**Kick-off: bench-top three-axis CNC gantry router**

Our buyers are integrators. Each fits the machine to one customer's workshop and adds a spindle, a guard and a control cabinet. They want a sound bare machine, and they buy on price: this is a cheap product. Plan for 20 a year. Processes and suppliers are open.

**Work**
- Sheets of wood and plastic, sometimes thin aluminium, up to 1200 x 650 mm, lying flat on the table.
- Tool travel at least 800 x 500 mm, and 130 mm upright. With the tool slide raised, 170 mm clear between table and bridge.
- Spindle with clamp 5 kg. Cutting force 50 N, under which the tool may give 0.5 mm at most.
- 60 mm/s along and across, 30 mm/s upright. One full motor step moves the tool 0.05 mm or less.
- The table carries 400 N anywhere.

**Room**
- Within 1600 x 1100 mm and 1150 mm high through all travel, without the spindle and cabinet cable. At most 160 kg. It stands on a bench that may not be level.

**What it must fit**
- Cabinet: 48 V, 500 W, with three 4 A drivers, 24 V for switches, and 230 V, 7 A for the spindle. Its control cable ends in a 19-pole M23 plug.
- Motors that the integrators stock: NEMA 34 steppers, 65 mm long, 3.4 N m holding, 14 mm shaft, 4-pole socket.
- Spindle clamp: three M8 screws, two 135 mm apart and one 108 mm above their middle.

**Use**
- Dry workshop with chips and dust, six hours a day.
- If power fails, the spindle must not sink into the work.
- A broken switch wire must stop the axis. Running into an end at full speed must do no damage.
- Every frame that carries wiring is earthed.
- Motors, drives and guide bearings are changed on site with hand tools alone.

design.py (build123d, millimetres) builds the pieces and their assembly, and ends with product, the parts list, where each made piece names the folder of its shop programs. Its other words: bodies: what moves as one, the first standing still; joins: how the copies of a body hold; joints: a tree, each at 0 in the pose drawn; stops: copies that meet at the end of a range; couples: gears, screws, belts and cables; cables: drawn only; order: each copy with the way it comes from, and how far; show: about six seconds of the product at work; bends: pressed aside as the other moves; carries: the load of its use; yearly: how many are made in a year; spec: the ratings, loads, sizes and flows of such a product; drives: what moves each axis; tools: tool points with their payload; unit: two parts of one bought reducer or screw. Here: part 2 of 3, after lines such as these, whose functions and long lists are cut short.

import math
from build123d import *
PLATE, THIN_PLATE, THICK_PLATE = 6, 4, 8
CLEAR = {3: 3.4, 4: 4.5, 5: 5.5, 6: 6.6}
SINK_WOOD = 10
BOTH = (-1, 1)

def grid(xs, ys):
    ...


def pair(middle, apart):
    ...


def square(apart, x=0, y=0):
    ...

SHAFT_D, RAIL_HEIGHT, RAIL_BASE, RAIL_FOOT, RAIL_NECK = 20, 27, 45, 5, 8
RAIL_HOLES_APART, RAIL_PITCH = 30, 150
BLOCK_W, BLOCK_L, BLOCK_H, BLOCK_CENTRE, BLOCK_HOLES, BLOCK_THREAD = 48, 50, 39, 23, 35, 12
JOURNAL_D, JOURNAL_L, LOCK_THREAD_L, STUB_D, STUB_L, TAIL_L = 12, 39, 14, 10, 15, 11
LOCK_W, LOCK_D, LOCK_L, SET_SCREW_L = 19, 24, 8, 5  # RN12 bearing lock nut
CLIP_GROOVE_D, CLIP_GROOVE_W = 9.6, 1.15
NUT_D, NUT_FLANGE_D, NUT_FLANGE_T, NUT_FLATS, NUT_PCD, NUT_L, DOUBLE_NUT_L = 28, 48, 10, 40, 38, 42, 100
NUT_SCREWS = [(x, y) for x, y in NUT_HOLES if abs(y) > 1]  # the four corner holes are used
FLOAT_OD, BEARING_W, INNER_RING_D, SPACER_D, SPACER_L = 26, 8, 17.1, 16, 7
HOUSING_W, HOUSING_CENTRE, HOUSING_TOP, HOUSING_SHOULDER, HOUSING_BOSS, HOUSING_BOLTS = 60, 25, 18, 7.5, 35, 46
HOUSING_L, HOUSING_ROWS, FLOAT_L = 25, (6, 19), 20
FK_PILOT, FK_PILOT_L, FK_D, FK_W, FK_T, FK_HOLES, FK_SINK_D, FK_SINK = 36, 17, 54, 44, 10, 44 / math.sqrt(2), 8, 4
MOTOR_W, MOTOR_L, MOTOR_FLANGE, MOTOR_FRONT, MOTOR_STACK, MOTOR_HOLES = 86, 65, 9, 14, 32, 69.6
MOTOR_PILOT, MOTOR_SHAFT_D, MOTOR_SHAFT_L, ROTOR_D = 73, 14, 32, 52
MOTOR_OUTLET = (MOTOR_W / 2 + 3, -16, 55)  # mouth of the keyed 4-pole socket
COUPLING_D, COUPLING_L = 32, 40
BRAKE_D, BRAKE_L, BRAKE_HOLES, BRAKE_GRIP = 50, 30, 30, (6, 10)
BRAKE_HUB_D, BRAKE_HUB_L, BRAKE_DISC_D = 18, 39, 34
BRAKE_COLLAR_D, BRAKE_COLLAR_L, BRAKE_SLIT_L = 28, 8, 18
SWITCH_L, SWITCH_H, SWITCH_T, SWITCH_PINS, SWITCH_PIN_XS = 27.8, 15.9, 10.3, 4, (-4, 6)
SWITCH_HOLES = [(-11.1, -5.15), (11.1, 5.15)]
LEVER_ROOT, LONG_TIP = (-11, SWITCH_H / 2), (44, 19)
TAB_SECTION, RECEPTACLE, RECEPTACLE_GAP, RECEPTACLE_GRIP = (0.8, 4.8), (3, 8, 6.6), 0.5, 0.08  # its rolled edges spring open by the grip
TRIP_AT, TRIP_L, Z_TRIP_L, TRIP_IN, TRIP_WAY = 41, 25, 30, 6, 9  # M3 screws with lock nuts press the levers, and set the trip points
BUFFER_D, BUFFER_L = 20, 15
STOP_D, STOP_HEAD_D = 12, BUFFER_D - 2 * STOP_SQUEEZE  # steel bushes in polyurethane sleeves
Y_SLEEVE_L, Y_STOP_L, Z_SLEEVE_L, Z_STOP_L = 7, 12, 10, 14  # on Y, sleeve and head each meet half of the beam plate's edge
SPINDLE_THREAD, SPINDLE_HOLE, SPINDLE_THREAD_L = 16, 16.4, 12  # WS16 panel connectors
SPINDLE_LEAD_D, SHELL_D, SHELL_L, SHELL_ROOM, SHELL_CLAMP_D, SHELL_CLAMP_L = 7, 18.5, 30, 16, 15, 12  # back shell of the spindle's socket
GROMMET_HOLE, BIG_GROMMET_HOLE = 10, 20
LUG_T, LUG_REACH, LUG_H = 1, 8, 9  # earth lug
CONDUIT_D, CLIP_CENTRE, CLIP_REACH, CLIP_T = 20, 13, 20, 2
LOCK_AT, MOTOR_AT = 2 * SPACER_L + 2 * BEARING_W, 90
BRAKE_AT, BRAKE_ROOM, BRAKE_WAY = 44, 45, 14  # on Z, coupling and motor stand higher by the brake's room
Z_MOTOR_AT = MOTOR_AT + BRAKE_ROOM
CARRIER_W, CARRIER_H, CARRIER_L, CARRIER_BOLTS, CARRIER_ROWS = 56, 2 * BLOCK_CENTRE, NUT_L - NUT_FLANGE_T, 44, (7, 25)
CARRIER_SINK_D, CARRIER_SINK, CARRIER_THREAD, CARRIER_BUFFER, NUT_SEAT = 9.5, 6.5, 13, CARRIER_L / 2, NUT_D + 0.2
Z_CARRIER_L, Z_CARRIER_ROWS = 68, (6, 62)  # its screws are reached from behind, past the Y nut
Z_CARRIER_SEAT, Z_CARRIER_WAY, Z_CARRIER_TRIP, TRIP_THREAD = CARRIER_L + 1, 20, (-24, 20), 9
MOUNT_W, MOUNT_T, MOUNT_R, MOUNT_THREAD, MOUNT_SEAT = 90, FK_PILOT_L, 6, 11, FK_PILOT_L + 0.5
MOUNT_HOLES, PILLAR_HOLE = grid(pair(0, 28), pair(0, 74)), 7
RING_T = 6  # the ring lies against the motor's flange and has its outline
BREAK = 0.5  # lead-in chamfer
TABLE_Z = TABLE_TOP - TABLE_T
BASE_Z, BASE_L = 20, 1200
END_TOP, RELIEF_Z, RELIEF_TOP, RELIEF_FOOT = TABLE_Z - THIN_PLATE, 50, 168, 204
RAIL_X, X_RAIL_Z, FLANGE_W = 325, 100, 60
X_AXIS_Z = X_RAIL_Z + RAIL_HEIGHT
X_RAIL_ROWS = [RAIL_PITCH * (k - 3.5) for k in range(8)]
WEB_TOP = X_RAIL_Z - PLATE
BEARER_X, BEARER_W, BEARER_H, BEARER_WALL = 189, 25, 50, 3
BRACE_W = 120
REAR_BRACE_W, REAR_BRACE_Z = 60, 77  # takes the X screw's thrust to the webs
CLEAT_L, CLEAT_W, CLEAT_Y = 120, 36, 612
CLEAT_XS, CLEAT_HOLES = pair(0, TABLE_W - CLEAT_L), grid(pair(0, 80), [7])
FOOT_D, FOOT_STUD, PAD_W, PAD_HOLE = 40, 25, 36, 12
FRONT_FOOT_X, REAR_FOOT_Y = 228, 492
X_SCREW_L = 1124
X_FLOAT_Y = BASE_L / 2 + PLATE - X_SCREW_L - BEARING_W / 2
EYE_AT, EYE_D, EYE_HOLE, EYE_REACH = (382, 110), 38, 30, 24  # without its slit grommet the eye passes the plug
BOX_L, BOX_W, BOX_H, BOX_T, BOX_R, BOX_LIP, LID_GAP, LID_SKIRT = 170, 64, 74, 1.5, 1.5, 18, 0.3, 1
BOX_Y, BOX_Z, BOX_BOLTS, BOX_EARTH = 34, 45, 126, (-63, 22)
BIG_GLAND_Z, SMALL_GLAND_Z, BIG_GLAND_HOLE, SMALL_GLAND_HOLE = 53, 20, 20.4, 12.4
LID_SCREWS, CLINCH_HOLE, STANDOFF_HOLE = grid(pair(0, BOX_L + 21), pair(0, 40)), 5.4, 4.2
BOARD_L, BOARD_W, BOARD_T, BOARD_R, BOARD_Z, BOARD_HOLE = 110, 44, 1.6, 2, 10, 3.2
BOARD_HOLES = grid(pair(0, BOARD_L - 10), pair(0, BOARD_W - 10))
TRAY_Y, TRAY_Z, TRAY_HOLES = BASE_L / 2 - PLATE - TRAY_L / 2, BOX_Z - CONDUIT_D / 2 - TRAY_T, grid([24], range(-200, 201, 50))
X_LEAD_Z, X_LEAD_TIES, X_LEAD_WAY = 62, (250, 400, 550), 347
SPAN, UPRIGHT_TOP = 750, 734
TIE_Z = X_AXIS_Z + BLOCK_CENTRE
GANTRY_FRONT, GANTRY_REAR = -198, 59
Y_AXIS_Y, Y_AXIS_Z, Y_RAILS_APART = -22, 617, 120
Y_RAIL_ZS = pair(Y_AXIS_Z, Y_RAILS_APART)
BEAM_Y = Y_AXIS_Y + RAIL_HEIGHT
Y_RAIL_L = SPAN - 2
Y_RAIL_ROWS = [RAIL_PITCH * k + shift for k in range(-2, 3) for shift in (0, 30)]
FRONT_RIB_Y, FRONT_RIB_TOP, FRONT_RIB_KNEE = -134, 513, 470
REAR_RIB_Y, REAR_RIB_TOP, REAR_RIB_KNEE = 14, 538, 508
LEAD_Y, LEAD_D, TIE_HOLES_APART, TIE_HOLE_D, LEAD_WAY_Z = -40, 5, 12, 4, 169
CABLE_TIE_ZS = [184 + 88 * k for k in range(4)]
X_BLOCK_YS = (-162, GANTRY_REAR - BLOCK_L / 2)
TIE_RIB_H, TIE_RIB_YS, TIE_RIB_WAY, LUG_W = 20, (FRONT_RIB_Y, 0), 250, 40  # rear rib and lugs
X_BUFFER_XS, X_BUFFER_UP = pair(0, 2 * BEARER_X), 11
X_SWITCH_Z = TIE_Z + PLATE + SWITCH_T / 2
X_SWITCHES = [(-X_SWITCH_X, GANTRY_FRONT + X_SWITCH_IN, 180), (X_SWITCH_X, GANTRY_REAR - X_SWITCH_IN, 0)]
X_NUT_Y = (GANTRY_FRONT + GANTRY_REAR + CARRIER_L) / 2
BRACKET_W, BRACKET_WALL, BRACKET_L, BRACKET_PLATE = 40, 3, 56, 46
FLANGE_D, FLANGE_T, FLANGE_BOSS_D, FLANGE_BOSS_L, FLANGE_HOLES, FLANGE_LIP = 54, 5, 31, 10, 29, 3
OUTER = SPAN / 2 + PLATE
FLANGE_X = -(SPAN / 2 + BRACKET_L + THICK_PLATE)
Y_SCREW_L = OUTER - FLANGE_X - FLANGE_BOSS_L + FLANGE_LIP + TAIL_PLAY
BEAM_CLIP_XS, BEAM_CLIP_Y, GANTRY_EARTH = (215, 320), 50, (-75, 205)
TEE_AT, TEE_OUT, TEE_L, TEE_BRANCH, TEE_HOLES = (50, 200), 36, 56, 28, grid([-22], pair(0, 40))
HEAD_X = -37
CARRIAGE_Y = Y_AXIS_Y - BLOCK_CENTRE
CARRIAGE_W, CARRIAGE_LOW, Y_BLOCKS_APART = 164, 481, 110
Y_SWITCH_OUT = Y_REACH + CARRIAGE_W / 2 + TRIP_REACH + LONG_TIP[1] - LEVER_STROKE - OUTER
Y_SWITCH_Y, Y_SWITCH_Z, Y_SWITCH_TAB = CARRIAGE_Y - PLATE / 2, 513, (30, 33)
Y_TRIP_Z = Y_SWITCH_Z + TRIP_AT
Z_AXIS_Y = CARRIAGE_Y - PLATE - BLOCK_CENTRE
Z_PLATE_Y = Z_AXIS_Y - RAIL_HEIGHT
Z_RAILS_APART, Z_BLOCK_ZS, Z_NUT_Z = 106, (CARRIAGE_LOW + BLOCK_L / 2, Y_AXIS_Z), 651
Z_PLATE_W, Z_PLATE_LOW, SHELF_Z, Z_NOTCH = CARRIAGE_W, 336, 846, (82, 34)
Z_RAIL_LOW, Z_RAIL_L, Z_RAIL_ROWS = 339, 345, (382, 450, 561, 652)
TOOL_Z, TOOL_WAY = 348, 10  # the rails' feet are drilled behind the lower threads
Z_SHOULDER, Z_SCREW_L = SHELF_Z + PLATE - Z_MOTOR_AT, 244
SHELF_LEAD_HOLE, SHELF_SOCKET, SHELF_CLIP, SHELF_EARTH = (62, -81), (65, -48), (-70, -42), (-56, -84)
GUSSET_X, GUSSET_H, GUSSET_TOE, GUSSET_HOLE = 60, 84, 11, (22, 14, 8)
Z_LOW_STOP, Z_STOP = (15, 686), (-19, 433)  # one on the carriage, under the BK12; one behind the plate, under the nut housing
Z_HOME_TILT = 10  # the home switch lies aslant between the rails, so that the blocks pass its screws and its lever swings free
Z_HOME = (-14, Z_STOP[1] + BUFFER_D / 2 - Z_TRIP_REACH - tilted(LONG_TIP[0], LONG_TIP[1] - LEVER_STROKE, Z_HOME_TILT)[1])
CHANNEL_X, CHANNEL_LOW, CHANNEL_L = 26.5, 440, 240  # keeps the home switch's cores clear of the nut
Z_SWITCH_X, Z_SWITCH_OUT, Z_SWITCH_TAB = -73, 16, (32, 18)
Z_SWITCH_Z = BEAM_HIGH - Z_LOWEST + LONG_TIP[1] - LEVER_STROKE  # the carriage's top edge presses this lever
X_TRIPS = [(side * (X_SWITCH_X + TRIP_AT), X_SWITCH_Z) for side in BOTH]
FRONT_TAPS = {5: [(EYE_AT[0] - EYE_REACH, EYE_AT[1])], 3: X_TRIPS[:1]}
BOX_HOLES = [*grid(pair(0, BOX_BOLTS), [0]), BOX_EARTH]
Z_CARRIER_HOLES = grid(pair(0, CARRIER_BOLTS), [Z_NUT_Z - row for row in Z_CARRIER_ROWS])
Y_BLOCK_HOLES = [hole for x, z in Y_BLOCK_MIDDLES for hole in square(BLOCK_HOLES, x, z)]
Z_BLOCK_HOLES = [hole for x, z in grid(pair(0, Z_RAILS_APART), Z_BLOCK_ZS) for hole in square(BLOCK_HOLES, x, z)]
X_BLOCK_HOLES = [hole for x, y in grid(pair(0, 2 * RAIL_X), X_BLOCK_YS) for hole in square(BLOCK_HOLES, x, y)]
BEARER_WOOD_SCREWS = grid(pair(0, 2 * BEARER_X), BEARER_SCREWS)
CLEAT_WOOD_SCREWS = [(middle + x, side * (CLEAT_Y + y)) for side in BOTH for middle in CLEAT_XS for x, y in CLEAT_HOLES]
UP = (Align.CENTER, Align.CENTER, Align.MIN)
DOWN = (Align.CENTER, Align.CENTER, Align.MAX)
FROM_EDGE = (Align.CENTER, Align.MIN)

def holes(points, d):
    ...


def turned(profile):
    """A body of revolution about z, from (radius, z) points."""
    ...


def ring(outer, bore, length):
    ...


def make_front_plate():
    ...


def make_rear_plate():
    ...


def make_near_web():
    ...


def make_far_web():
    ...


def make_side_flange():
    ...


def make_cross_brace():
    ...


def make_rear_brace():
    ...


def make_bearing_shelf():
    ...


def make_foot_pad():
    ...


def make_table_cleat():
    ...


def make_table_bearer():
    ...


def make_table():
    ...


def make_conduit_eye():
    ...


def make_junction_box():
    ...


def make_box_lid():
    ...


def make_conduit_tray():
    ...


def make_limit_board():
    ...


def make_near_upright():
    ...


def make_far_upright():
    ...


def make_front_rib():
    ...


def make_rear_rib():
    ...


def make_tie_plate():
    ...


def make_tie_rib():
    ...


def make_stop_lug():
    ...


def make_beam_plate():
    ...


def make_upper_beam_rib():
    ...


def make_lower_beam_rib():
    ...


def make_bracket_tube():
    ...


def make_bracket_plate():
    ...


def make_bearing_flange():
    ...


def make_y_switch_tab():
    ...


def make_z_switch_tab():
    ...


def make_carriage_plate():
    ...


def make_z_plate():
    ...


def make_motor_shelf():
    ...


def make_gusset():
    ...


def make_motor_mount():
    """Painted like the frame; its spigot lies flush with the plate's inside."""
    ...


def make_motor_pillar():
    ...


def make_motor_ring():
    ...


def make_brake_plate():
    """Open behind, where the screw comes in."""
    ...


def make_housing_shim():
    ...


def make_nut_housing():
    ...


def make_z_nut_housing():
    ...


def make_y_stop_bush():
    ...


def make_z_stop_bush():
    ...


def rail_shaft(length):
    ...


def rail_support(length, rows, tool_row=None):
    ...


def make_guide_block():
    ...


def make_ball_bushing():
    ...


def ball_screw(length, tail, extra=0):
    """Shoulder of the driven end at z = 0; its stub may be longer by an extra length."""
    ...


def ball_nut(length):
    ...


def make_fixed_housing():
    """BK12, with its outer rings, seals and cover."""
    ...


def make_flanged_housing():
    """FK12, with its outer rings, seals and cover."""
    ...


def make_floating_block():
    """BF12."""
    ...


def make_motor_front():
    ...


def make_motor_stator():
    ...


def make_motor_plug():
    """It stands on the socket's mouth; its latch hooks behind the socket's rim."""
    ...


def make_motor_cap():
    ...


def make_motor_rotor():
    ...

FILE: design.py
def make_coupling():
    r = COUPLING_D / 2
    with BuildPart() as part:
        add(turned([(STUB_D / 2, 0), (r - BREAK, 0), (r, BREAK), (r, COUPLING_L - BREAK), (r - BREAK, COUPLING_L), (MOTOR_SHAFT_D / 2, COUPLING_L), (MOTOR_SHAFT_D / 2, STUB_L + 2), (STUB_D / 2, STUB_L + 2)]))
        for k in range(5):
            with Locations((3 * (-1) ** k + r * (-1) ** k / 2, 0, COUPLING_L / 2 + 3 * (k - 2))):
                Box(COUPLING_D + 4, COUPLING_D + 4, 0.6, mode=Mode.SUBTRACT)  # flexing slits
        for z in (5.5, COUPLING_L - 5.5):
            with Locations((r / 2 + 1, 0, z)):
                Box(r, 1, 12, mode=Mode.SUBTRACT)  # clamp slit
            with Locations(Location((11, -7, z), (90, 0, 0))):
                Cylinder(3.5, r, align=UP, mode=Mode.SUBTRACT)
                Cylinder(CAP_HEADS[3][0] / 2, 3, align=UP)  # head of the M3 clamp screw
    return part.part


def make_brake():
    """Without current, its springs grip the disc."""
    bore, room, r = BRAKE_HUB_D / 2 + 0.5, BRAKE_DISC_D / 2 + 0.5, BRAKE_D / 2
    low, high = BRAKE_GRIP
    with BuildPart() as part:
        add(turned([(bore, 0), (r, 0), (r, BRAKE_L), (bore, BRAKE_L), (bore, high), (room, high), (room, low), (bore, low)]))
        holes(square(BRAKE_HOLES), CLEAR[3])
    return part.part


def make_brake_disc():
    """With its hub, whose clamp collar stands above the brake's body."""
    bore, hub, r, collar = STUB_D / 2, BRAKE_HUB_D / 2, BRAKE_DISC_D / 2, BRAKE_COLLAR_D / 2
    low, high = BRAKE_GRIP
    start = BRAKE_HUB_L - BRAKE_COLLAR_L
    with BuildPart() as part:
        add(turned([(bore, 1), (hub, 1), (hub, low), (r, low), (r, high), (hub, high), (hub, start), (collar, start), (collar, BRAKE_HUB_L), (bore, BRAKE_HUB_L)]))
        with Locations((collar / 2 + 1, 0, BRAKE_HUB_L)):
            Box(collar, 1, BRAKE_SLIT_L, align=DOWN, mode=Mode.SUBTRACT)  # clamp slit
        with Locations(Location((9, -5, start + BRAKE_COLLAR_L / 2), (90, 0, 0))):
            Cylinder(3.2, collar, align=UP, mode=Mode.SUBTRACT)
            Cylinder(CAP_HEADS[3][0] / 2, 3, align=UP)  # head of the M3 clamp screw
    return part.part


def make_lock_nut():
    with BuildPart() as part:
        with BuildSketch():
            Circle(LOCK_D / 2)
            Rectangle(LOCK_W, LOCK_W, rotation=45, mode=Mode.INTERSECT)
        extrude(amount=LOCK_L)
        Hole(JOURNAL_D / 2)
        with Locations(Location((0, 0, LOCK_L / 2), (0, 90, 0))):
            Cylinder(4 / 2, LOCK_D, align=UP, mode=Mode.SUBTRACT)
    return part.part


def make_circlip():
    with BuildPart() as part:
        add(ring(13.2, CLIP_GROOVE_D, 1))
        with Locations((6, 0)):
            Box(6, 2, 4, mode=Mode.SUBTRACT)
    return part.part


def make_buffer():
    return turned([(0, -PLATE), (2.4, -PLATE), (3, 0.6 - PLATE), (3, 0), (BUFFER_D / 2, 0), (BUFFER_D / 2, BUFFER_L - 1), (BUFFER_D / 2 - 1, BUFFER_L), (0, BUFFER_L)])


def make_foot():
    return turned([(0, -BASE_Z), (FOOT_D / 2 - 1, -BASE_Z), (FOOT_D / 2, 1 - BASE_Z), (FOOT_D / 2, -5), (FOOT_D / 2 - 1.5, -1.5), (FOOT_D / 2 - 5, 0), (4, 0), (4, FOOT_STUD - 1), (3, FOOT_STUD), (0, FOOT_STUD)])


def grommet(bore, hole, grip):
    r, lip = hole / 2, hole / 2 + 1.2
    return turned([(bore / 2, -1.5), (lip - 1, -1.5), (lip, 0), (r, 0), (r, grip), (lip, grip), (lip - 1, grip + 1.5), (bore / 2, grip + 1.5)])


def make_switch():
    with BuildPart() as part:
        with BuildSketch():
            RectangleRounded(SWITCH_L, SWITCH_H, 2.5)
        extrude(amount=SWITCH_T / 2, both=True)
        with Locations(*grid(SWITCH_PIN_XS, [-(SWITCH_H + SWITCH_PINS) / 2])):
            Box(TAB_SECTION[0], SWITCH_PINS, TAB_SECTION[1])
        holes(SWITCH_HOLES, 3.1)
    return part.part


def make_long_lever():
    x, y = LEVER_ROOT
    line = [(x + 2, y + 1.2), LONG_TIP]
    with BuildPart() as part:
        with BuildSketch():
            Polygon((x, y), (x + 2, y), *((px, py - 0.5) for px, py in line), *reversed(line), (x, y + 1.2), align=None)
        extrude(amount=2.2, both=True)
    return part.part


def make_receptacle():
    """Its mouth at the origin, facing +y."""
    behind = (Align.CENTER, Align.MAX, Align.CENTER)
    with BuildPart() as part:
        Box(*RECEPTACLE, align=behind)
        Box(TAB_SECTION[0] - RECEPTACLE_GRIP, SWITCH_PINS - RECEPTACLE_GAP, TAB_SECTION[1], align=behind, mode=Mode.SUBTRACT)
    return part.part


def make_cable_tie():
    reach = TIE_HOLES_APART / 2 - 1
    with BuildPart() as part:
        with BuildSketch(Plane.XZ):
            for grow, mode in ((1, Mode.ADD), (0, Mode.SUBTRACT)):
                with Locations((0, -PLATE - grow)):
                    Rectangle(2 * (reach - 0.5 + grow), PLATE + grow, align=FROM_EDGE, mode=mode)
                Circle(reach - 0.5 + grow, mode=mode)
        extrude(amount=1.25, both=True)
        with Locations((reach + 1.5, 0)):
            Box(4.5, 4.5, 3.5, align=UP)
    return part.part


def make_lead_channel():
    with BuildPart() as part:
        with BuildSketch():
            Rectangle(7, 2.5, align=FROM_EDGE)
            Rectangle(3.6, 1.8, align=FROM_EDGE, mode=Mode.SUBTRACT)
        extrude(amount=CHANNEL_L)
    return part.part


def make_earth_lug():
    with BuildPart() as part:
        with BuildSketch():
            Circle(5)
            with Locations((LUG_REACH / 2, 0)):
                SlotCenterToCenter(LUG_REACH, 5)
        extrude(amount=LUG_T)
        Hole(5.3 / 2)
        with Locations((LUG_REACH, 0)):
            Cylinder(2.2, LUG_H, align=UP)
    return part.part


def make_conduit_clip():
    """Its screw at the origin, the conduit along y."""
    with BuildPart() as part:
        with BuildSketch(Plane.XZ):
            with Locations((CLIP_REACH, CLIP_CENTRE)):
                Circle(CLIP_CENTRE - 0.5)
            with Locations((CLIP_REACH / 2 - 1, 0)):
                Rectangle(CLIP_REACH + 10, CLIP_T, align=FROM_EDGE)
            with Locations((CLIP_REACH, CLIP_CENTRE)):
                Circle(CONDUIT_D / 2, mode=Mode.SUBTRACT)
        extrude(amount=6, both=True)
        Hole(CLEAR[5] / 2)
    return part.part


def make_conduit_tee():
    """Its lid opens, so that the harness is laid in"""
    with BuildPart() as part:
        with Locations((-11, 0)):
            Box(38, TEE_L - 4, CLIP_T, align=UP)
        Box(12, 20, TEE_OUT, align=UP)
        for grow, mode in ((3, Mode.ADD), (0, Mode.SUBTRACT)):
            with Locations((0, 0, TEE_OUT)):
                Cylinder(CONDUIT_D / 2 + grow + 0.2, TEE_L, rotation=(0, 90, 0), mode=mode)
                Cylinder(CONDUIT_D / 2 + grow, TEE_BRANCH, rotation=(-90, 0, 0), align=UP, mode=mode)
        holes(TEE_HOLES, CLEAR[5])
    return part.part


def gland(thread, thread_l, flats, dome_d, length, bore):
    with BuildPart() as part:
        add(turned([(0, -thread_l), (thread / 2, -thread_l), (thread / 2, 1), (dome_d / 2, 1), (dome_d / 2, length - 3), (dome_d / 2 - 2, length), (0, length)]))
        with BuildSketch():
            RegularPolygon(flats / 2, 6, major_radius=False)
        extrude(amount=3.5)
        Hole(bore / 2)
    return part.part


def make_socket():
    return turned([(0, -14), (8, -14), (8, -10), (10, -10), (10, 0), (13.5, 0), (13.5, 3), (11.5, 3), (11.5, 18), (0, 18)])


def make_plug():
    """Its coupling nut screws onto the socket's M23 thread."""
    return turned([(0, 12), (11.5, 12), (11.5, 0), (13.5, 0), (14, 0.5), (14, 20), (12.5, 22), (12.5, 52), (14, 53), (14, 62), (12, 64), (0, 64)])


def make_spindle_connector():
    r = SPINDLE_THREAD / 2
    with BuildPart() as part:
        add(turned([(0, -SPINDLE_THREAD_L), (r, -SPINDLE_THREAD_L), (r, 0), (10.5, 0), (10.5, 2), (r, 2), (r, 10), (r - 1.5, 10), (r - 1.5, 3), (0, 3)]))
        with Locations((r - 1.5, 0, 3)):
            Box(2, 1.5, 7, align=UP)  # key
    return part.part


def make_back_shell():
    """It holds the socket in the shelf, covers its terminals and grips the cable."""
    flats, height = NUTS[SPINDLE_THREAD]
    with BuildPart() as part:
        with BuildSketch():
            RegularPolygon(flats / 2, 6, major_radius=False)
        extrude(amount=2 * height)
        Cylinder(SHELL_D / 2, SHELL_L - SHELL_CLAMP_L, align=UP)
        Cylinder(SHELL_CLAMP_D / 2, SHELL_L, align=UP)
        chamfer(part.edges().sort_by(Axis.Z)[-1], 1)
        Cylinder(SPINDLE_THREAD / 2, SHELL_ROOM, align=UP, mode=Mode.SUBTRACT)
        Hole(SPINDLE_LEAD_D / 2)
    return part.part


CAP_HEADS = {3: (5.5, 2.5), 4: (7, 3), 5: (8.5, 4), 6: (10, 5)}  # ISO 4762: head and key
NUTS = {3: (5.5, 2.4), 5: (8, 4.7), 6: (10, 5.2), 8: (13, 6.8), 12: (18, 6), 16: (19, 3), 20: (24, 5)}  # across flats and height
WASHERS, NUT_FLANGES, BUTTON_HEADS = {4: (9, 0.8), 5: (10, 1)}, {5: (11.8, 5), 6: (14.2, 6)}, {5: (9.5, 3), 6: (10.5, 4)}


def headed_screw(d, length, head, key, top):
    with BuildPart() as part:
        add(turned([(0, -length), (d / 2 - 0.1 * d, -length), (d / 2, 0.1 * d - length), *head, (0, top)]))
        if key:
            with BuildSketch(Plane.XY.offset(top)):
                RegularPolygon(key / 2, 6, major_radius=False)
            extrude(amount=-0.55 * d, mode=Mode.SUBTRACT)
    return part.part


def cap_screw(d, length):
    r, key = CAP_HEADS[d][0] / 2, CAP_HEADS[d][1]
    return headed_screw(d, length, [(d / 2, 0), (r, 0), (r, 0.9 * d), (r - 0.1 * d, d)], key, d)


def button_screw(d, length):
    r, key = BUTTON_HEADS[d][0] / 2, BUTTON_HEADS[d][1]
    return headed_screw(d, length, [(d / 2, 0), (r, 0), (r, 0.08 * d), (0.9 * r, 0.22 * d), (0.4 * r + 0.3, 0.55 * d)], key, 0.55 * d)


def washer_screw(d, length):
    """The underside of its captive washer is at z = 0."""
    (washer, t), (head, key) = WASHERS[d], CAP_HEADS[d]
    return headed_screw(d, length - t, [(d / 2, 0), (washer / 2, 0), (washer / 2, t), (head / 2, t), (head / 2, t + 0.9 * d), (head / 2 - 0.1 * d, t + d)], key, t + d)


def set_screw(d, length, key):
    return headed_screw(d, length, [(d / 2, 0)], key, 0)


def wood_screw(length):
    return turned([(0, -length), (0.2, -length), (2.5, 6 - length), (2.5, -2.5), (SINK_WOOD / 2, 0), (0, 0)])


def nut(d):
    flats, height = NUTS[d]
    with BuildPart() as part:
        with BuildSketch():
            RegularPolygon(flats / 2, 6, major_radius=False)
        extrude(amount=height)
        Hole(d / 2)
    return part.part


def flange_nut(d):
    flange, height = NUT_FLANGES[d]
    with BuildPart() as part:
        with BuildSketch():
            RegularPolygon(NUTS[d][0] / 2, 6, major_radius=False)
        extrude(amount=height)
        Cylinder(flange / 2, 1, align=UP)
        Hole(d / 2)
    return part.part


def make_nylon_nut():
    with BuildPart() as part:
        add(nut(5))
        with Locations((0, 0, NUTS[5][1])):
            add(ring(7.5, 5, 1.5))
    return part.part


# ---------------------------------------------------------------- places
RIGHT, LEFT, BACK, FRONT, ABOVE, BELOW = (1, 0, 0), (-1, 0, 0), (0, 1, 0), (0, -1, 0), (0, 0, 1), (0, 0, -1)


def frame(at, z_dir, x_dir=None):
    return Location(Plane(at, x_dir=x_dir, z_dir=z_dir))


def across(y, x=0, z=0):
    """A plate across the machine, with its back at y."""
    return frame((x, y, z), FRONT, RIGHT)


def along(x):
    """A plate along the machine, with its left face at x."""
    return frame((x, 0, 0), RIGHT, BACK)


def on(places, points, z=0, turn=(0, 0, 0)):
    """Places at points of a face, for each of the given places."""
    return [place * Location((x, y, z), turn) for place in places for x, y in points]


FLIP, ONTO_Y = (180, 0, 0), (-90, 0, 0)
HEADINGS = [(BACK, LEFT), (RIGHT, ABOVE), (ABOVE, RIGHT)]  # of the X, Y and Z axis: toward the motor, and across the rails
X_RAILS = [frame((x, 0, X_AXIS_Z), *HEADINGS[0]) for x in pair(0, 2 * RAIL_X)]
Y_RAILS = [frame((0, Y_AXIS_Y, z), *HEADINGS[1]) for z in Y_RAIL_ZS]
Z_RAIL_MIDDLE = Z_RAIL_LOW + Z_RAIL_L / 2
Z_RAILS = [frame((x, Z_AXIS_Y, Z_RAIL_MIDDLE), *HEADINGS[2]) for x in pair(HEAD_X, Z_RAILS_APART)]
Z_ROWS = [z - Z_RAIL_MIDDLE for z in Z_RAIL_ROWS]
BLOCKS = [*(rail * Pos(Z=y) for rail in X_RAILS for y in X_BLOCK_YS),
          *(rail * Pos(Z=x) for rail in Y_RAILS for x in pair(HEAD_X, Y_BLOCKS_APART)),
          *(rail * Pos(Z=z - Z_RAIL_MIDDLE) for rail in Z_RAILS for z in Z_BLOCK_ZS)]
DRIVES = [frame(at, *heading) for at, heading in zip([(0, BASE_L / 2 + PLATE, X_AXIS_Z), (OUTER, Y_AXIS_Y, Y_AXIS_Z), (HEAD_X, Z_AXIS_Y, Z_SHOULDER)], HEADINGS)]
MOTORS = [drive * Location((0, 0, at), (0, 0, turn)) for drive, at, turn in zip(DRIVES, (MOTOR_AT, MOTOR_AT, Z_MOTOR_AT), (180, 180, 0))]
MOTOR_PLUGS = [motor * Location(MOTOR_OUTLET, (0, 90, 0)) for motor in MOTORS]
BALL_NUTS = [frame(at, *heading) * Rot(Z=180) for at, heading in zip([(0, X_NUT_Y, X_AXIS_Z), (HEAD_X + CARRIER_BUFFER, Y_AXIS_Y, Y_AXIS_Z), (HEAD_X, Z_AXIS_Y, Z_NUT_Z)], HEADINGS)]
TAILS = [drive * Location((0, 0, -length), (0, 180, 0)) for drive, length in zip(DRIVES, (X_SCREW_L, Y_SCREW_L))]
FLOAT_BLOCK = frame((0, X_FLOAT_Y + FLOAT_L / 2, X_AXIS_Z), FRONT, RIGHT)
FLANGE = frame((FLANGE_X, Y_AXIS_Y, Y_AXIS_Z), LEFT, ABOVE)
FRONT_PLATE, REAR_PLATE = across(-BASE_L / 2), across(BASE_L / 2 + PLATE)
CARRIAGE, Z_PLATE, SHELF = across(CARRIAGE_Y, HEAD_X), across(Z_PLATE_Y, HEAD_X), Pos(HEAD_X, 0, SHELF_Z)
TIE_RIBS = [frame((0, y + side * PLATE / 2, TIE_Z + PLATE), (0, -side, 0), (side, 0, 0)) for side, y in zip(BOTH, TIE_RIB_YS)]
EYE = FRONT_PLATE * Pos(*EYE_AT, -THIN_PLATE)
PADS = [*(Pos(x, PAD_HOLE - BASE_L / 2, BASE_Z) for x in pair(0, 2 * FRONT_FOOT_X)),
        *(Location((side * (RAIL_X - PLATE / 2 - PAD_HOLE), REAR_FOOT_Y, BASE_Z), (0, 0, 90 * side)) for side in BOTH)]
BOX = frame((RAIL_X + PLATE / 2, BOX_Y, BOX_Z), RIGHT, BACK)
BIG_GLAND, SMALL_GLAND, SOCKET, INLET = (BOX * Location((side * BOX_L / 2, 0, z), (0, 90 * side, 0)) for side, z in grid((1, -1), (BIG_GLAND_Z, SMALL_GLAND_Z)))
OUTLET, SHELL = SHELF * Pos(*SHELF_SOCKET, PLATE), SHELF * Location(SHELF_SOCKET, FLIP)
CABINET_PLUG = frame((470, -880, 14), BACK)
TEE = frame((OUTER, *TEE_AT), RIGHT, BACK)
CLIPS = [*(frame((x, BEAM_CLIP_Y, Y_RAIL_ZS[1] + PLATE / 2), ABOVE, way) for x, way in zip(BEAM_CLIP_XS, (BACK, FRONT))),
         frame((HEAD_X + SHELF_CLIP[0], SHELF_CLIP[1] - CLIP_REACH, SHELF_Z), BELOW, BACK)]
STOPS = [BALL_NUTS[1] * Location((0, BLOCK_CENTRE, -CARRIER_BUFFER), ONTO_Y), Z_PLATE * Location(Z_STOP, FLIP), CARRIAGE * Pos(*Z_LOW_STOP, PLATE)]
TRIPS = [FRONT_PLATE * Location(X_TRIPS[0], FLIP), REAR_PLATE * Pos(*X_TRIPS[1], PLATE),
         *(frame((HEAD_X + side * CARRIAGE_W / 2, Y_SWITCH_Y, Y_TRIP_Z), (side, 0, 0), ABOVE) for side in BOTH), BALL_NUTS[2] * Location((*Z_CARRIER_TRIP, -Z_CARRIER_L), FLIP)]
SHIMS = [place * Location((0, -RAIL_HEIGHT, length / 2), ONTO_Y) for place, length in ((FLOAT_BLOCK, FLOAT_L), (DRIVES[2], HOUSING_L))]
EARTHS = [BOX * Location((*BOX_EARTH, BOX_T), (0, 0, -90)), along(SPAN / 2) * Pos(*GANTRY_EARTH, PLATE), SHELF * Location(SHELF_EARTH, (0, 180, 90))]
SWITCHES = [*(Location((x, y, X_SWITCH_Z), (0, 0, turn)) for x, y, turn in X_SWITCHES),
            *(frame((side * (OUTER + Y_SWITCH_OUT), Y_SWITCH_Y, Y_SWITCH_Z), (0, -side, 0), ABOVE) for side in BOTH),
            frame((HEAD_X + Z_SWITCH_X, Z_PLATE_Y + Z_SWITCH_OUT, Z_SWITCH_Z), LEFT, BACK),
            Z_PLATE * Location((*Z_HOME, -SWITCH_T / 2), (0, 0, Z_HOME_TILT))]
RECEPTACLES = on(SWITCHES, grid(SWITCH_PIN_XS, [-SWITCH_H / 2 - RECEPTACLE_GAP]))
SWITCH_SIDES = (1, 1, -1, 1, 1, -1)  # the side that each switch's screw heads are on


def rail_screws(rails, rows, height=RAIL_FOOT, turn=ONTO_Y):
    return [rail * Location((x, height - RAIL_HEIGHT, row), turn) for rail in rails for x, row in grid(pair(0, RAIL_HOLES_APART), rows)]


def foot_screws(place, rows, height=HOUSING_SHOULDER, turn=ONTO_Y):
    return [place * Location((x, height, row), turn) for x, row in grid(pair(0, HOUSING_BOLTS), rows)]


def tab_under(k):
    return SWITCHES[k] * Pos(Z=SWITCH_T / 2 if SWITCH_SIDES[k] < 0 else -SWITCH_T / 2 - THIN_PLATE)


if __name__ == "__main__":
    side_flange, foot_pad, cleat, bearer = make_side_flange(), make_foot_pad(), make_table_cleat(), make_table_bearer()
    front_rib, rear_rib, tie_rib, lug, gusset, y_tab = make_front_rib(), make_rear_rib(), make_tie_rib(), make_stop_lug(), make_gusset(), make_y_switch_tab()
    mount, motor_ring, pillar, nut_housing, shim, z_bush = make_motor_mount(), make_motor_ring(), make_motor_pillar(), make_nut_housing(), make_housing_shim(), make_z_stop_bush()
    x_shaft, y_shaft, z_shaft = rail_shaft(BASE_L - 2), rail_shaft(Y_RAIL_L), rail_shaft(Z_RAIL_L)
    x_support, y_support, z_support = rail_support(BASE_L - 2, X_RAIL_ROWS), rail_support(Y_RAIL_L, Y_RAIL_ROWS), rail_support(Z_RAIL_L, Z_ROWS, TOOL_Z - Z_RAIL_MIDDLE)
    block, bushing, coupling, circlip, buffer, foot = make_guide_block(), make_ball_bushing(), make_coupling(), make_circlip(), make_buffer(), make_foot()
    motor_front, stator, motor_cap, rotor, motor_plug = make_motor_front(), make_motor_stator(), make_motor_cap(), make_motor_rotor(), make_motor_plug()
    flanged_housing, fixed_inner, spacer = make_flanged_housing(), ring(INNER_RING_D, JOURNAL_D, 2 * BEARING_W), ring(SPACER_D, JOURNAL_D + 0.05, SPACER_L)
    float_inner, float_outer = ring(15.1, STUB_D, BEARING_W), ring(FLOAT_OD, 15.15, BEARING_W)
    switch, lever, receptacle, earth_lug, spindle_connector = make_switch(), make_long_lever(), make_receptacle(), make_earth_lug(), make_spindle_connector()
    lock_nut, lock_screw, nylon_nut, z_sleeve = make_lock_nut(), set_screw(4, SET_SCREW_L, 2), make_nylon_nut(), ring(BUFFER_D, STOP_D, Z_SLEEVE_L)
    cable_tie, clip, plug, lead_grommet = make_cable_tie(), make_conduit_clip(), make_plug(), grommet(6, GROMMET_HOLE, PLATE)
    big_grommet = grommet(BIG_GROMMET_HOLE - 3, BIG_GROMMET_HOLE, PLATE)
    standoff, clinch = ring(STANDOFF_HOLE, 3, BOARD_Z), turned([(2, -0.9), (CLINCH_HOLE / 2, -0.9), (CLINCH_HOLE / 2, 0), (3.95, 0), (3.95, 2), (2, 2)])
    cap = {size: cap_screw(*size) for size in [(3, 6), (3, 14), (3, TRIP_L), (3, Z_TRIP_L), (3, 35), (4, 6), (4, 14), (5, 6), (5, 8), (5, 10), (5, 20), (5, 25), (5, 45), (5, 110), (6, 16), (6, 20), (6, 40), (6, 50)]}
    hexagon, flanged = {d: nut(d) for d in NUTS}, {d: flange_nut(d) for d in NUT_FLANGES}
    button, washered = {d: button_screw(d, 16) for d in BUTTON_HEADS}, {d: washer_screw(d, length) for d, length in ((4, 12), (5, 25))}
    short_wood, long_wood = wood_screw(30), wood_screw(70)

    assembly = Compound(children=[
        FRONT_PLATE * make_front_plate(),  # Front plate-1
        REAR_PLATE * make_rear_plate(),  # Rear plate-1
        along(-RAIL_X - PLATE / 2) * make_near_web(),  # Near web-1
        along(RAIL_X - PLATE / 2) * make_far_web(),  # Far web-1
        *[Pos(x, 0, WEB_TOP) * side_flange for x in pair(0, 2 * RAIL_X)],  # Side flange
        Pos(0, -BRACE_W / 2, BASE_Z) * make_cross_brace(),  # Cross brace-1
        Pos(0, BASE_L / 2 - REAR_BRACE_W, REAR_BRACE_Z) * make_rear_brace(),  # Rear brace-1
        Pos(0, -BASE_L / 2, WEB_TOP) * make_bearing_shelf(),  # Bearing shelf-1
        Pos(RAIL_X + PLATE / 2, TRAY_Y, TRAY_Z) * make_conduit_tray(),  # Conduit tray-1
        *[pad * foot_pad for pad in PADS],  # Foot pad
        *[pad * foot for pad in PADS],  # Foot
        *[pad * Pos(Z=THICK_PLATE) * hexagon[8] for pad in PADS],  # Foot nut
        *[Location((x, side * CLEAT_Y, END_TOP), (0, 0, 90 - 90 * side)) * cleat for side in BOTH for x in CLEAT_XS],  # Table cleat
        *[Pos(x, 0, TABLE_Z - BEARER_H / 2) * bearer for x in pair(0, 2 * BEARER_X)],  # Table bearer
        Pos(Z=TABLE_Z) * make_table(),  # Table-1
        *[Location((x, y, TABLE_Z - BEARER_H), FLIP) * long_wood for x, y in BEARER_WOOD_SCREWS],  # Bearer screw
        *[Location((x, y, END_TOP), FLIP) * short_wood for x, y in CLEAT_WOOD_SCREWS],  # Cleat screw
        *[frame((x, y, TIE_Z + PLATE + X_BUFFER_UP), way) * buffer for y, way in ((GANTRY_FRONT, FRONT), (GANTRY_REAR, BACK)) for x in X_BUFFER_XS],  # Buffer
        STOPS[0] * make_y_stop_bush(),  # Y stop bush-1
        *[place * z_bush for place in STOPS[1:]],  # Z stop bush
        STOPS[0] * ring(BUFFER_D, STOP_D, Y_SLEEVE_L),  # Stop sleeve-1
        *[place * z_sleeve for place in STOPS[1:]],  # Z stop sleeve
        *[place * Pos(Z=length) * cap[6, 20] for place, length in zip(STOPS, (Y_STOP_L, Z_STOP_L, Z_STOP_L))],  # Stop screw

        along(-OUTER) * make_near_upright(),  # Near upright-1
        along(SPAN / 2) * make_far_upright(),  # Far upright-1
        *[frame((side * OUTER, FRONT_RIB_Y + side * PLATE / 2, 0), (0, -side, 0), (side, 0, 0)) * front_rib for side in BOTH],  # Front rib
        *[frame((side * OUTER, REAR_RIB_Y + side * PLATE / 2, 0), (0, -side, 0), (side, 0, 0)) * rear_rib for side in BOTH],  # Rear rib
        Pos(Z=TIE_Z) * make_tie_plate(),  # Tie plate-1
        *[place * tie_rib for place in TIE_RIBS],  # Tie rib
        *[across(y, x, TIE_Z + PLATE) * lug for y in (GANTRY_FRONT + PLATE, GANTRY_REAR) for x in X_BUFFER_XS],  # Stop lug
        across(BEAM_Y + PLATE) * make_beam_plate(),  # Beam plate-1
        Pos(0, BEAM_Y + PLATE, Y_RAIL_ZS[0] - PLATE / 2) * make_lower_beam_rib(),  # Lower beam rib-1
        Pos(0, BEAM_Y + PLATE, Y_RAIL_ZS[1] - PLATE / 2) * make_upper_beam_rib(),  # Upper beam rib-1
        FLANGE * Pos(Z=-THICK_PLATE - BRACKET_L / 2) * make_bracket_tube(),  # Bracket tube-1
        FLANGE * Pos(Z=-THICK_PLATE) * make_bracket_plate(),  # Bracket plate-1
        *[tab_under(k) * y_tab for k in (2, 3)],  # Y switch tab

        CARRIAGE * make_carriage_plate(),  # Carriage plate-1
        Z_PLATE * make_z_plate(),  # Z plate-1
        SHELF * make_motor_shelf(),  # Motor shelf-1
        *[frame((x + PLATE / 2, Z_PLATE_Y - PLATE, SHELF_Z), LEFT, FRONT) * gusset for x in pair(HEAD_X, 2 * GUSSET_X)],  # Gusset
        frame((-PLATE / 2, -BASE_L / 2, WEB_TOP), RIGHT, BELOW) * Rot(X=180) * Pos(Z=-PLATE) * gusset,  # Gusset-3
        tab_under(4) * make_z_switch_tab(),  # Z switch tab-1
        DRIVES[2] * Pos(Z=BRAKE_AT - THIN_PLATE) * make_brake_plate(),  # Brake plate-1

        *[rail * x_support for rail in X_RAILS],  # X rail support
        *[rail * x_shaft for rail in X_RAILS],  # X rail shaft
        *[rail * y_support for rail in Y_RAILS],  # Y rail support
        *[rail * y_shaft for rail in Y_RAILS],  # Y rail shaft
        *[rail * z_support for rail in Z_RAILS],  # Z rail support
        *[rail * z_shaft for rail in Z_RAILS],  # Z rail shaft
        *[place * cap[5, 25] for place in rail_screws(X_RAILS, X_RAIL_ROWS)],  # X rail screw
        *[place * nylon_nut for place in rail_screws(X_RAILS, X_RAIL_ROWS, -PLATE, (90, 0, 0))],  # X rail nut
        *[place * cap[5, 10] for place in rail_screws(Y_RAILS, Y_RAIL_ROWS)],  # Y rail screw
        *[place * cap[5, 10] for place in rail_screws(Z_RAILS, Z_ROWS)],  # Z rail screw
        *[place * block for place in BLOCKS],  # Guide block
        *[place * bushing for place in BLOCKS],  # Ball bushing

        *[place * cap[6, 16] for place in on([Pos(Z=TIE_Z)], X_BLOCK_HOLES, PLATE) + on([CARRIAGE], Y_BLOCK_HOLES, PLATE)],  # Block screw
        *[place * button[6] for place in on([CARRIAGE], Z_BLOCK_HOLES, 0, FLIP)],  # Z block screw

        DRIVES[0] * ball_screw(X_SCREW_L, True),  # X ball screw-1
        DRIVES[1] * ball_screw(Y_SCREW_L, True),  # Y ball screw-1
        DRIVES[2] * ball_screw(Z_SCREW_L, False, BRAKE_ROOM),  # Z ball screw-1
        BALL_NUTS[0] * ball_nut(NUT_L),  # X ball nut-1
        BALL_NUTS[1] * ball_nut(DOUBLE_NUT_L),  # Y ball nut-1
        BALL_NUTS[2] * ball_nut(NUT_L),  # Z ball nut-1
        *[place * nut_housing for place in BALL_NUTS[:2]],  # Nut housing
        BALL_NUTS[2] * make_z_nut_housing(),  # Z nut housing-1
        *[place * cap[5, 20] for place in on(BALL_NUTS, NUT_SCREWS, NUT_FLANGE_T)],  # Ball nut screw
        *[place * Location((x, BLOCK_CENTRE - CARRIER_SINK, -row), ONTO_Y) * cap[5, 45] for place in BALL_NUTS[:2] for x, row in grid(pair(0, CARRIER_BOLTS), CARRIER_ROWS)],  # Nut housing screw
        *[place * button[5] for place in on([CARRIAGE], Z_CARRIER_HOLES, 0, FLIP)],  # Z nut housing screw
        *[drive * mount for drive in DRIVES[:2]],  # Motor mount
        *[place * washered[5] for place in on(DRIVES[:2], MOUNT_HOLES, MOUNT_T)],  # Mount screw
        *[drive * flanged_housing for drive in DRIVES[:2]],  # Flanged housing
        *[drive * Pos(Z=SPACER_L) * fixed_inner for drive in DRIVES[:2]],  # Flanged bearing inner ring
        *[place * cap[4, 14] for place in on(DRIVES[:2], square(FK_HOLES), FK_PILOT_L + FK_T - FK_SINK)],  # Housing screw
        DRIVES[2] * make_fixed_housing(),  # Fixed housing-1
        DRIVES[2] * Pos(Z=SPACER_L) * fixed_inner,  # Fixed bearing inner ring-1
        *[place * cap[6, 40] for place in foot_screws(DRIVES[2], HOUSING_ROWS)],  # Housing foot screw
        *[place * shim for place in SHIMS],  # Housing shim
        *[drive * Pos(Z=z) * spacer for drive in DRIVES for z in (0, LOCK_AT - SPACER_L)],  # Spacer ring
        *[drive * Pos(Z=LOCK_AT) * lock_nut for drive in DRIVES],  # Lock nut
        *[drive * Location((JOURNAL_D / 2 + SET_SCREW_L, 0, LOCK_AT + LOCK_L / 2), (0, 90, 0)) * lock_screw for drive in DRIVES],  # Set screw
        FLOAT_BLOCK * make_floating_block(),  # Floating block-1
        *[place * cap[6, 50] for place in foot_screws(FLOAT_BLOCK, [FLOAT_L / 2])],  # Tail screw
        *[place * flanged[6] for place in foot_screws(FLOAT_BLOCK, [FLOAT_L / 2], -RAIL_HEIGHT - PLATE, (90, 0, 0))],  # Tail nut
        FLANGE * make_bearing_flange(),  # Bearing flange-1
        *[place * washered[4] for place in on([FLANGE], square(FLANGE_HOLES), FLANGE_T)],  # Flange screw
        *[tail * float_inner for tail in TAILS],  # Floating bearing inner ring
        *[tail * float_outer for tail in TAILS],  # Floating bearing outer ring
        *[tail * Pos(Z=BEARING_W) * circlip for tail in TAILS],  # Circlip
        DRIVES[2] * Pos(Z=BRAKE_AT) * make_brake(),  # Brake-1
        DRIVES[2] * Pos(Z=BRAKE_AT) * make_brake_disc(),  # Brake disc-1
        *[place * cap[3, 35] for place in on(DRIVES[2:], square(BRAKE_HOLES), BRAKE_AT + BRAKE_L)],  # Brake screw
        *[drive * Pos(Z=z) * coupling for drive, z in zip(DRIVES, (JOURNAL_L, JOURNAL_L, JOURNAL_L + BRAKE_ROOM))],  # Coupling
        *[place * motor_front for place in MOTORS],  # Motor front
        *[place * stator for place in MOTORS],  # Motor stator
        *[place * motor_cap for place in MOTORS],  # Motor cap
        *[place * rotor for place in MOTORS],  # Motor rotor
        *[place * motor_plug for place in MOTOR_PLUGS],  # Motor plug
        *[place * pillar for place in on(DRIVES[:2], square(MOTOR_HOLES), MOUNT_T)],  # Motor pillar
        *[drive * Pos(Z=MOTOR_AT - RING_T) * motor_ring for drive in DRIVES[:2]],  # Motor ring
        *[place * cap[5, 110] for place in on(DRIVES[:2], square(MOTOR_HOLES), MOTOR_AT + MOTOR_FLANGE)],  # Pillar screw
        *[place * cap[5, 25] for place in on(DRIVES[2:], square(MOTOR_HOLES), Z_MOTOR_AT + MOTOR_FLANGE)],  # Z motor screw
        *[place * flanged[5] for place in on(DRIVES[:2], square(MOTOR_HOLES), -PLATE, FLIP)],  # Pillar nut
        *[place * nylon_nut for place in on(DRIVES[2:], square(MOTOR_HOLES), Z_MOTOR_AT - PLATE, FLIP)],  # Z motor nut

        *[place * switch for place in SWITCHES],  # Limit switch
        *[place * lever for place in SWITCHES],  # Long lever
        *[place * receptacle for place in RECEPTACLES],  # Receptacle
        *[place * Pos(Z=TRIP_L - TRIP_IN) * cap[3, TRIP_L] for place in TRIPS[:4]],  # Trip screw
        TRIPS[4] * Pos(Z=Z_TRIP_L - TRIP_IN) * cap[3, Z_TRIP_L],  # Z trip screw-1
        *[place * hexagon[3] for place in TRIPS],  # Trip nut
        Pos(HEAD_X + CHANNEL_X, Z_PLATE_Y, CHANNEL_LOW) * make_lead_channel(),  # Lead channel-1
        *[place * earth_lug for place in EARTHS],  # Earth lug
        EARTHS[0] * Pos(Z=LUG_T) * cap[5, 8],  # Box earth screw-1
        *[place * Pos(Z=LUG_T) * cap[5, 6] for place in EARTHS[1:]],  # Earth screw
        *[place * big_grommet for place in (along(SPAN / 2) * Pos(LEAD_Y, LEAD_WAY_Z), SHELF * Pos(*SHELF_LEAD_HOLE), REAR_PLATE * Pos(X_LEAD_WAY, X_LEAD_Z))],  # Big grommet
        *[place * cap[3, 14] for at, side in zip(SWITCHES, SWITCH_SIDES) for place in on([at], SWITCH_HOLES, side * SWITCH_T / 2, (90 - 90 * side, 0, 0))],  # Switch screw
        *[frame((side * OUTER, LEAD_Y, z), (side, 0, 0), FRONT) * cable_tie for side in BOTH for z in CABLE_TIE_ZS[side > 0:]],  # Cable tie
        *[frame((RAIL_X + PLATE / 2, y, X_LEAD_Z), RIGHT, ABOVE) * cable_tie for y in X_LEAD_TIES],  # Cable tie
        *[place * clip for place in CLIPS],  # Conduit clip
        TEE * make_conduit_tee(),  # Conduit tee-1
        *[place * cap[5, 8] for place in on(CLIPS, [(0, 0)], CLIP_T) + on([TEE], TEE_HOLES, CLIP_T)],  # Clip screw
        EYE * make_conduit_eye(),  # Conduit eye-1
        EYE * grommet(CONDUIT_D + 0.5, EYE_HOLE, THIN_PLATE),  # Conduit grommet-1
        *[place * lead_grommet for place in on(TIE_RIBS, [(TIE_RIB_WAY, TIE_RIB_H / 2)])],  # Grommet
        on([FRONT_PLATE], FRONT_TAPS[5], -THIN_PLATE, FLIP)[0] * cap[5, 10],  # Eye screw-1
        BOX * make_junction_box(),  # Junction box-1
        BOX * Location((0, 0, BOX_H + BOX_T), FLIP) * make_box_lid(),  # Box lid-1
        *[place * cap[5, 8] for place in on([BOX], BOX_HOLES[:2], BOX_T)],  # Box screw
        *[place * clinch for place in on([BOX], LID_SCREWS, BOX_H - BOX_T, FLIP)],  # Clinch nut
        *[place * cap[4, 6] for place in on([BOX], LID_SCREWS, BOX_H + BOX_T)],  # Lid screw
        *[place * standoff for place in on([BOX], BOARD_HOLES)],  # Standoff
        BOX * Pos(Z=BOARD_Z) * make_limit_board(),  # Limit board-1
        *[place * cap[3, 6] for place in on([BOX], BOARD_HOLES, BOARD_Z + BOARD_T)],  # Board screw
        BIG_GLAND * gland(20, 10, 27, 26, 28, 15),  # Conduit gland-1
        SMALL_GLAND * gland(12, 8, 15, 16.7, 22, 6.5),  # Cable gland-1
        SOCKET * make_socket(),  # Socket-1
        *[place * Location((0, 0, -BOX_T), FLIP) * hexagon[20] for place in (BIG_GLAND, SOCKET)],  # Panel nut
        SMALL_GLAND * Location((0, 0, -BOX_T), FLIP) * hexagon[12],  # Gland nut-1
        INLET * spindle_connector,  # Spindle inlet-1
        OUTLET * spindle_connector,  # Spindle socket-1
        INLET * Location((0, 0, -BOX_T), FLIP) * hexagon[SPINDLE_THREAD],  # Spindle connector nut-1
        SHELL * make_back_shell(),  # Back shell-1
        *[place * plug for place in (SOCKET * Pos(Z=6), CABINET_PLUG)],  # Plug
    ])


# ---------------------------------------------------------------- product
def copies(name, first, last=None):
    return [f"{name}-{k}" for k in range(first, (last or first) + 1)]


def share(name, axis, each=1):
    """The copies that belong to axis 0 (X), 1 (Y) or 2 (Z)."""
    return copies(name, axis * each + 1, (axis + 1) * each)


def made(name, material="mild steel S235", finish="#2460a8 paint"):
    return {"folder": name.lower().replace(" ", "_"), "material": material, "finish": finish}


def bought(name, finish, material, grams, threads=None, **more):
    return {"bought": name, "finish": finish, "material": material, "grams": round(grams, 1), **({"threads": threads} if threads else {}), **more}


def standard(name, finish="zinc steel"):
    return {"bought": name, "finish": finish}


def thread(male, d, pitch, start, end):
    return {"male": male, "d": d, "pitch": pitch, "from": list(start), "to": list(end)}


def put(names, way, travel=60):
    return {"put": [names] if isinstance(names, str) else names, "from": list(way), "travel": travel}


def guided(names, *moves):
    return {"put": names, "path": [list(move) for move in moves]}


def back(way):
    return tuple(-v for v in way)


def spot(place, x=0, y=0, z=0):
    return tuple(round(v, 2) for v in (place * Pos(x, y, z)).position)


def heading(place, x=0, y=0, z=0):
    return tuple(round(b - a, 2) for a, b in zip(spot(place), spot(place, x, y, z)))


AXES = "XYZ"
WAYS = [way for way, _ in HEADINGS]
STEEL, ALUMINIUM, BLACK = "steel", "aluminium 6061-T6", "black plastic"
MOTOR = "stepper motor NEMA 34 x 65 with 4-pole socket, 1.8 deg, 4 A, 3.4 N m, detent torque 0.08 N m"
SWITCH = "microswitch V-153 with long hinge lever, 250 V 15 A"
GUIDE = "open linear ball bushing block SBR20UU with adjusting screw"
BRAKE = "enclosed spring-applied brake 50 x 30, 24 V, 8 W, 0.5 N m, clamp hub with bore 10"
FK12, BK12 = (f"ball screw support unit {kind} with a pair of angular contact bearings 7001" for kind in ("FK12", "BK12"))
PAINTED = ["Front plate", "Rear plate", "Near web", "Far web", "Side flange", "Cross brace", "Rear brace", "Bearing shelf", "Foot pad", "Table cleat", "Table bearer",
           "Near upright", "Far upright", "Front rib", "Rear rib", "Tie plate", "Tie rib", "Stop lug", "Beam plate", "Lower beam rib", "Upper beam rib",
           "Bracket tube", "Bracket plate", "Y switch tab", "Carriage plate", "Z plate", "Motor shelf", "Gusset", "Z switch tab", "Brake plate", "Motor pillar", "Conduit tray"]
pieces = {name: made(name) for name in PAINTED}
pieces |= {name: made(name, ALUMINIUM, "aluminium") for name in ("Nut housing", "Z nut housing", "Motor ring")}
pieces |= {name: made(name, "steel DC01") for name in ("Junction box", "Box lid")}
for axis, rail, length, nut_name, nut_grams in zip(AXES, (BASE_L - 2, Y_RAIL_L, Z_RAIL_L), (X_SCREW_L, Y_SCREW_L, Z_SCREW_L), ("SFU1605", "DFU1605", "SFU1605"), (190, 370, 190)):
    extra, ends = (BRAKE_ROOM, f"driven end machined for BK12 with its 10 mm stub {STUB_L + BRAKE_ROOM} long, other end left threaded") if axis == "Z" else (TAIL_L, "ends machined")
    rail_name = f"supported linear rail SBR20 x {rail}, cut and drilled to order"
    screw_name = f"ball screw {nut_name} x {STUB_L + JOURNAL_L + length + extra:g} overall with nut, {ends}"
    pieces[f"{axis} rail support"] = bought(rail_name, "aluminium", "aluminium 6063-T6", 0.9 * rail)
    pieces[f"{axis} rail shaft"] = bought(rail_name, "chrome", "hardened shaft steel", 2.47 * rail)
    pieces[f"{axis} ball screw"] = bought(screw_name, STEEL, "hardened shaft steel", 1.42 * length + 0.6 * extra + 38, [thread(True, JOURNAL_D, 1, (0, 0, JOURNAL_L), (0, 0, JOURNAL_L - LOCK_THREAD_L))])
    pieces[f"{axis} ball nut"] = bought(screw_name, STEEL, "bearing steel 100Cr6", nut_grams)
pieces |= {
    "Table": made("Table", "MDF", "#f0f0f0 paint"),
    "Bearing flange": made("Bearing flange", ALUMINIUM, "#8fb0cf paint"),
    "Motor mount": made("Motor mount", ALUMINIUM),
    **{name: made(name, "steel C45", STEEL) for name in ("Y stop bush", "Z stop bush")},
    **{name: made(name, finish="zinc steel") for name in ("Conduit eye", "Housing shim")},
    "Limit board": made("Limit board", "FR4", "green plastic"),
    "Guide block": bought(GUIDE, "aluminium", "aluminium 6063-T6", 140, [thread(False, 6, 1, (x, BLOCK_CENTRE, z), (x, BLOCK_CENTRE - BLOCK_THREAD, z)) for x, z in square(BLOCK_HOLES)]),
    "Ball bushing": bought(GUIDE, "blackened steel", "bearing steel 100Cr6", 70),
    "Motor front": bought(MOTOR, "aluminium", "aluminium A380", 200),
    "Motor stator": bought(MOTOR, "black paint", "electrical steel M400-50A", 850),
    "Motor cap": bought(MOTOR, "aluminium", "aluminium A380", 170),
    "Motor rotor": bought(MOTOR, STEEL, "steel C45", 530),
    "Motor plug": bought("latching plug 4.2 mm pitch, 2 x 2 poles, keyed, 9 A", BLACK, "PA6", 3),
    "Coupling": bought("flexible clamp coupling 32 x 40, bores 10 and 14, 5 N m", "aluminium", "aluminium 7075-T6", 70),
    "Brake": bought(BRAKE, "blackened steel", "steel C45", 300),
    "Brake disc": bought(BRAKE, STEEL, "steel C45", 85),
    "Flanged housing": bought(FK12, "blackened steel", "steel C45", 205),
    "Flanged bearing inner ring": bought(FK12, STEEL, "bearing steel 100Cr6", 14),
    "Fixed housing": bought(BK12, "blackened steel", "steel C45", 365),
    "Fixed bearing inner ring": bought(BK12, STEEL, "bearing steel 100Cr6", 14),
    "Spacer ring": bought("collar 12 x 16 x 7, as supplied with FK12 and BK12", STEEL, "steel C45", 4.8),
    "Floating block": bought("ball screw support unit BF12", "blackened steel", "steel C45", 250),
    "Floating bearing inner ring": standard("BEARING 6000", STEEL),
    "Floating bearing outer ring": standard("BEARING 6000", STEEL),
    "Circlip": bought("circlip DIN 471 10 x 1", "blackened steel", "spring steel", 0.4, flexible=True),
    "Buffer": bought("rubber buffer 20 x 15 with stud M6, cut to 6", "black rubber", "rubber NR", 10, [thread(True, 6, 1, (0, 0, 0), (0, 0, -PLATE))]),
    **{name: bought(f"polyurethane tube 20 x 12 x {length}, 80 Shore A", "black rubber", "TPU", 0.24 * length) for name, length in (("Stop sleeve", Y_SLEEVE_L), ("Z stop sleeve", Z_SLEEVE_L))},
    "Foot": bought("levelling foot 40 with stud M8 x 25", "#6fa8e0 plastic", "PA6", 40, [thread(True, 8, 1.25, (0, 0, 0), (0, 0, FOOT_STUD))]),
    "Limit switch": bought(SWITCH, "#4fe0b8 plastic", "PBT-GF30", 6),
    "Long lever": bought(SWITCH, STEEL, "stainless spring steel 301", 1, flexible=True),
    "Receptacle": bought("insulated push-on receptacle 4.8 x 0.8", "white plastic", "brass C260", 0.6),
    "Cable tie": bought("cable tie 2.5 x 100", BLACK, "PA6", 0.3, flexible=True),
    "Grommet": bought("rubber grommet 6 x 10 x 6", "black rubber", "rubber EPDM", 0.7),
    "Big grommet": bought("rubber grommet 17 x 20 x 6", "black rubber", "rubber EPDM", 1.2),
    "Lead channel": bought("self-adhesive wire channel 7 x 2.5 x 240", "grey plastic", "PVC", 3.7),
    "Earth lug": bought("toothed ring terminal M5, right-angled, tinned", "zinc steel", "brass C260", 1.7),
    "Conduit grommet": bought("slit rubber grommet 20.5 x 30 x 4", "black rubber", "rubber EPDM", 3.2),
    "Conduit clip": bought("hinged conduit clip 20 with strain-relief rib", "grey plastic", "PA6", 4),
    "Conduit tee": bought("hinged conduit tee 20 with foot", "grey plastic", "PA6", 30),
    "Conduit gland": bought("conduit gland M20 x 1.5", "grey plastic", "PA6", 14, [thread(True, 20, 1.5, (0, 0, 0), (0, 0, -10))]),
    "Cable gland": standard("GLAND M12", "grey plastic"),
    "Socket": bought("panel socket M23, 19 poles, keyed, 8 A", "zinc", "zinc", 55, [thread(True, 20, 1.5, (0, 0, 0), (0, 0, -10)), thread(True, 23, 1, (0, 0, 5), (0, 0, 18))]),
    "Plug": bought("cable plug M23, 19 poles, keyed, 8 A", "zinc", "zinc", 110, [thread(False, 23, 1, (0, 0, 0), (0, 0, 12))]),
    "Panel nut": bought("gland lock nut M20 x 1.5", "zinc steel", "brass C360", 8, [thread(False, 20, 1.5, (0, 0, 0), (0, 0, NUTS[20][1]))]),
    **{f"Spindle {name}": bought(f"panel connector WS16 with {contacts}, 3 poles and earth, keyed, 500 V 10 A", "zinc", "zinc", 14, [thread(True, SPINDLE_THREAD, 1, (0, 0, 0), (0, 0, -SPINDLE_THREAD_L))])
       for name, contacts in (("inlet", "pins"), ("socket", "sleeves"))},
    "Spindle connector nut": bought("panel nut M16 x 1", "zinc steel", "brass C360", 2.8, [thread(False, SPINDLE_THREAD, 1, (0, 0, 0), (0, 0, NUTS[SPINDLE_THREAD][1]))]),
    "Back shell": bought("connector back shell M16 x 1 with cable clamp 5 to 8", "zinc", "zinc", 19, [thread(False, SPINDLE_THREAD, 1, (0, 0, 0), (0, 0, SHELL_ROOM / 2))]),
    "Gland nut": standard("ISO4035 M12x1.5"),
    "Lock nut": bought("bearing lock nut RN12, M12 x 1", "blackened steel", "steel C45", 15, [
        thread(False, JOURNAL_D, 1, (0, 0, 0), (0, 0, LOCK_L)), thread(False, 4, 0.7, (LOCK_D / 2, 0, LOCK_L / 2), (JOURNAL_D / 2, 0, LOCK_L / 2))]),
    "Set screw": standard("ISO4026 M4x5", "blackened steel"),
    "Foot nut": standard("ISO4032 M8"),
    "X rail nut": standard("ISO7040 M5"),
    "Z motor nut": standard("ISO7040 M5"),
    "Trip nut": standard("ISO4032 M3"),
    **{name: bought(f"hexagon flange nut DIN 6923 M{d}", "zinc steel", "cold-heading steel C10C", grams, [thread(False, d, pitch, (0, 0, 0), (0, 0, NUT_FLANGES[d][1]))])
       for name, d, pitch, grams in (("Pillar nut", 5, 0.8, 1.8), ("Tail nut", 6, 1, 3.2))},
    **{name: bought(f"socket cap screw with captive washer DIN 6900 M{d} x {length}", "zinc steel", "bolt steel 23MnB4", grams, [thread(True, d, pitch, (0, 0, 0), (0, 0, WASHERS[d][1] - length))])
       for name, d, pitch, length, grams in (("Flange screw", 4, 0.7, 12, 2.3), ("Mount screw", 5, 0.8, 25, 5.8))},
    "Clinch nut": standard("CLINCH M4"),
    "Standoff": standard("STANDOFF M3x10"),
    "Bearer screw": standard("WOOD 5x70"),
    "Cleat screw": standard("WOOD 5x30"),
    "Z block screw": standard("ISO7380 M6x16", "blackened steel"),  # low heads, which the Y nut's flange passes
    "Z nut housing screw": standard("ISO7380 M5x16", "blackened steel"),
    "Block screw": standard("ISO4762 M6x16", "blackened steel"),
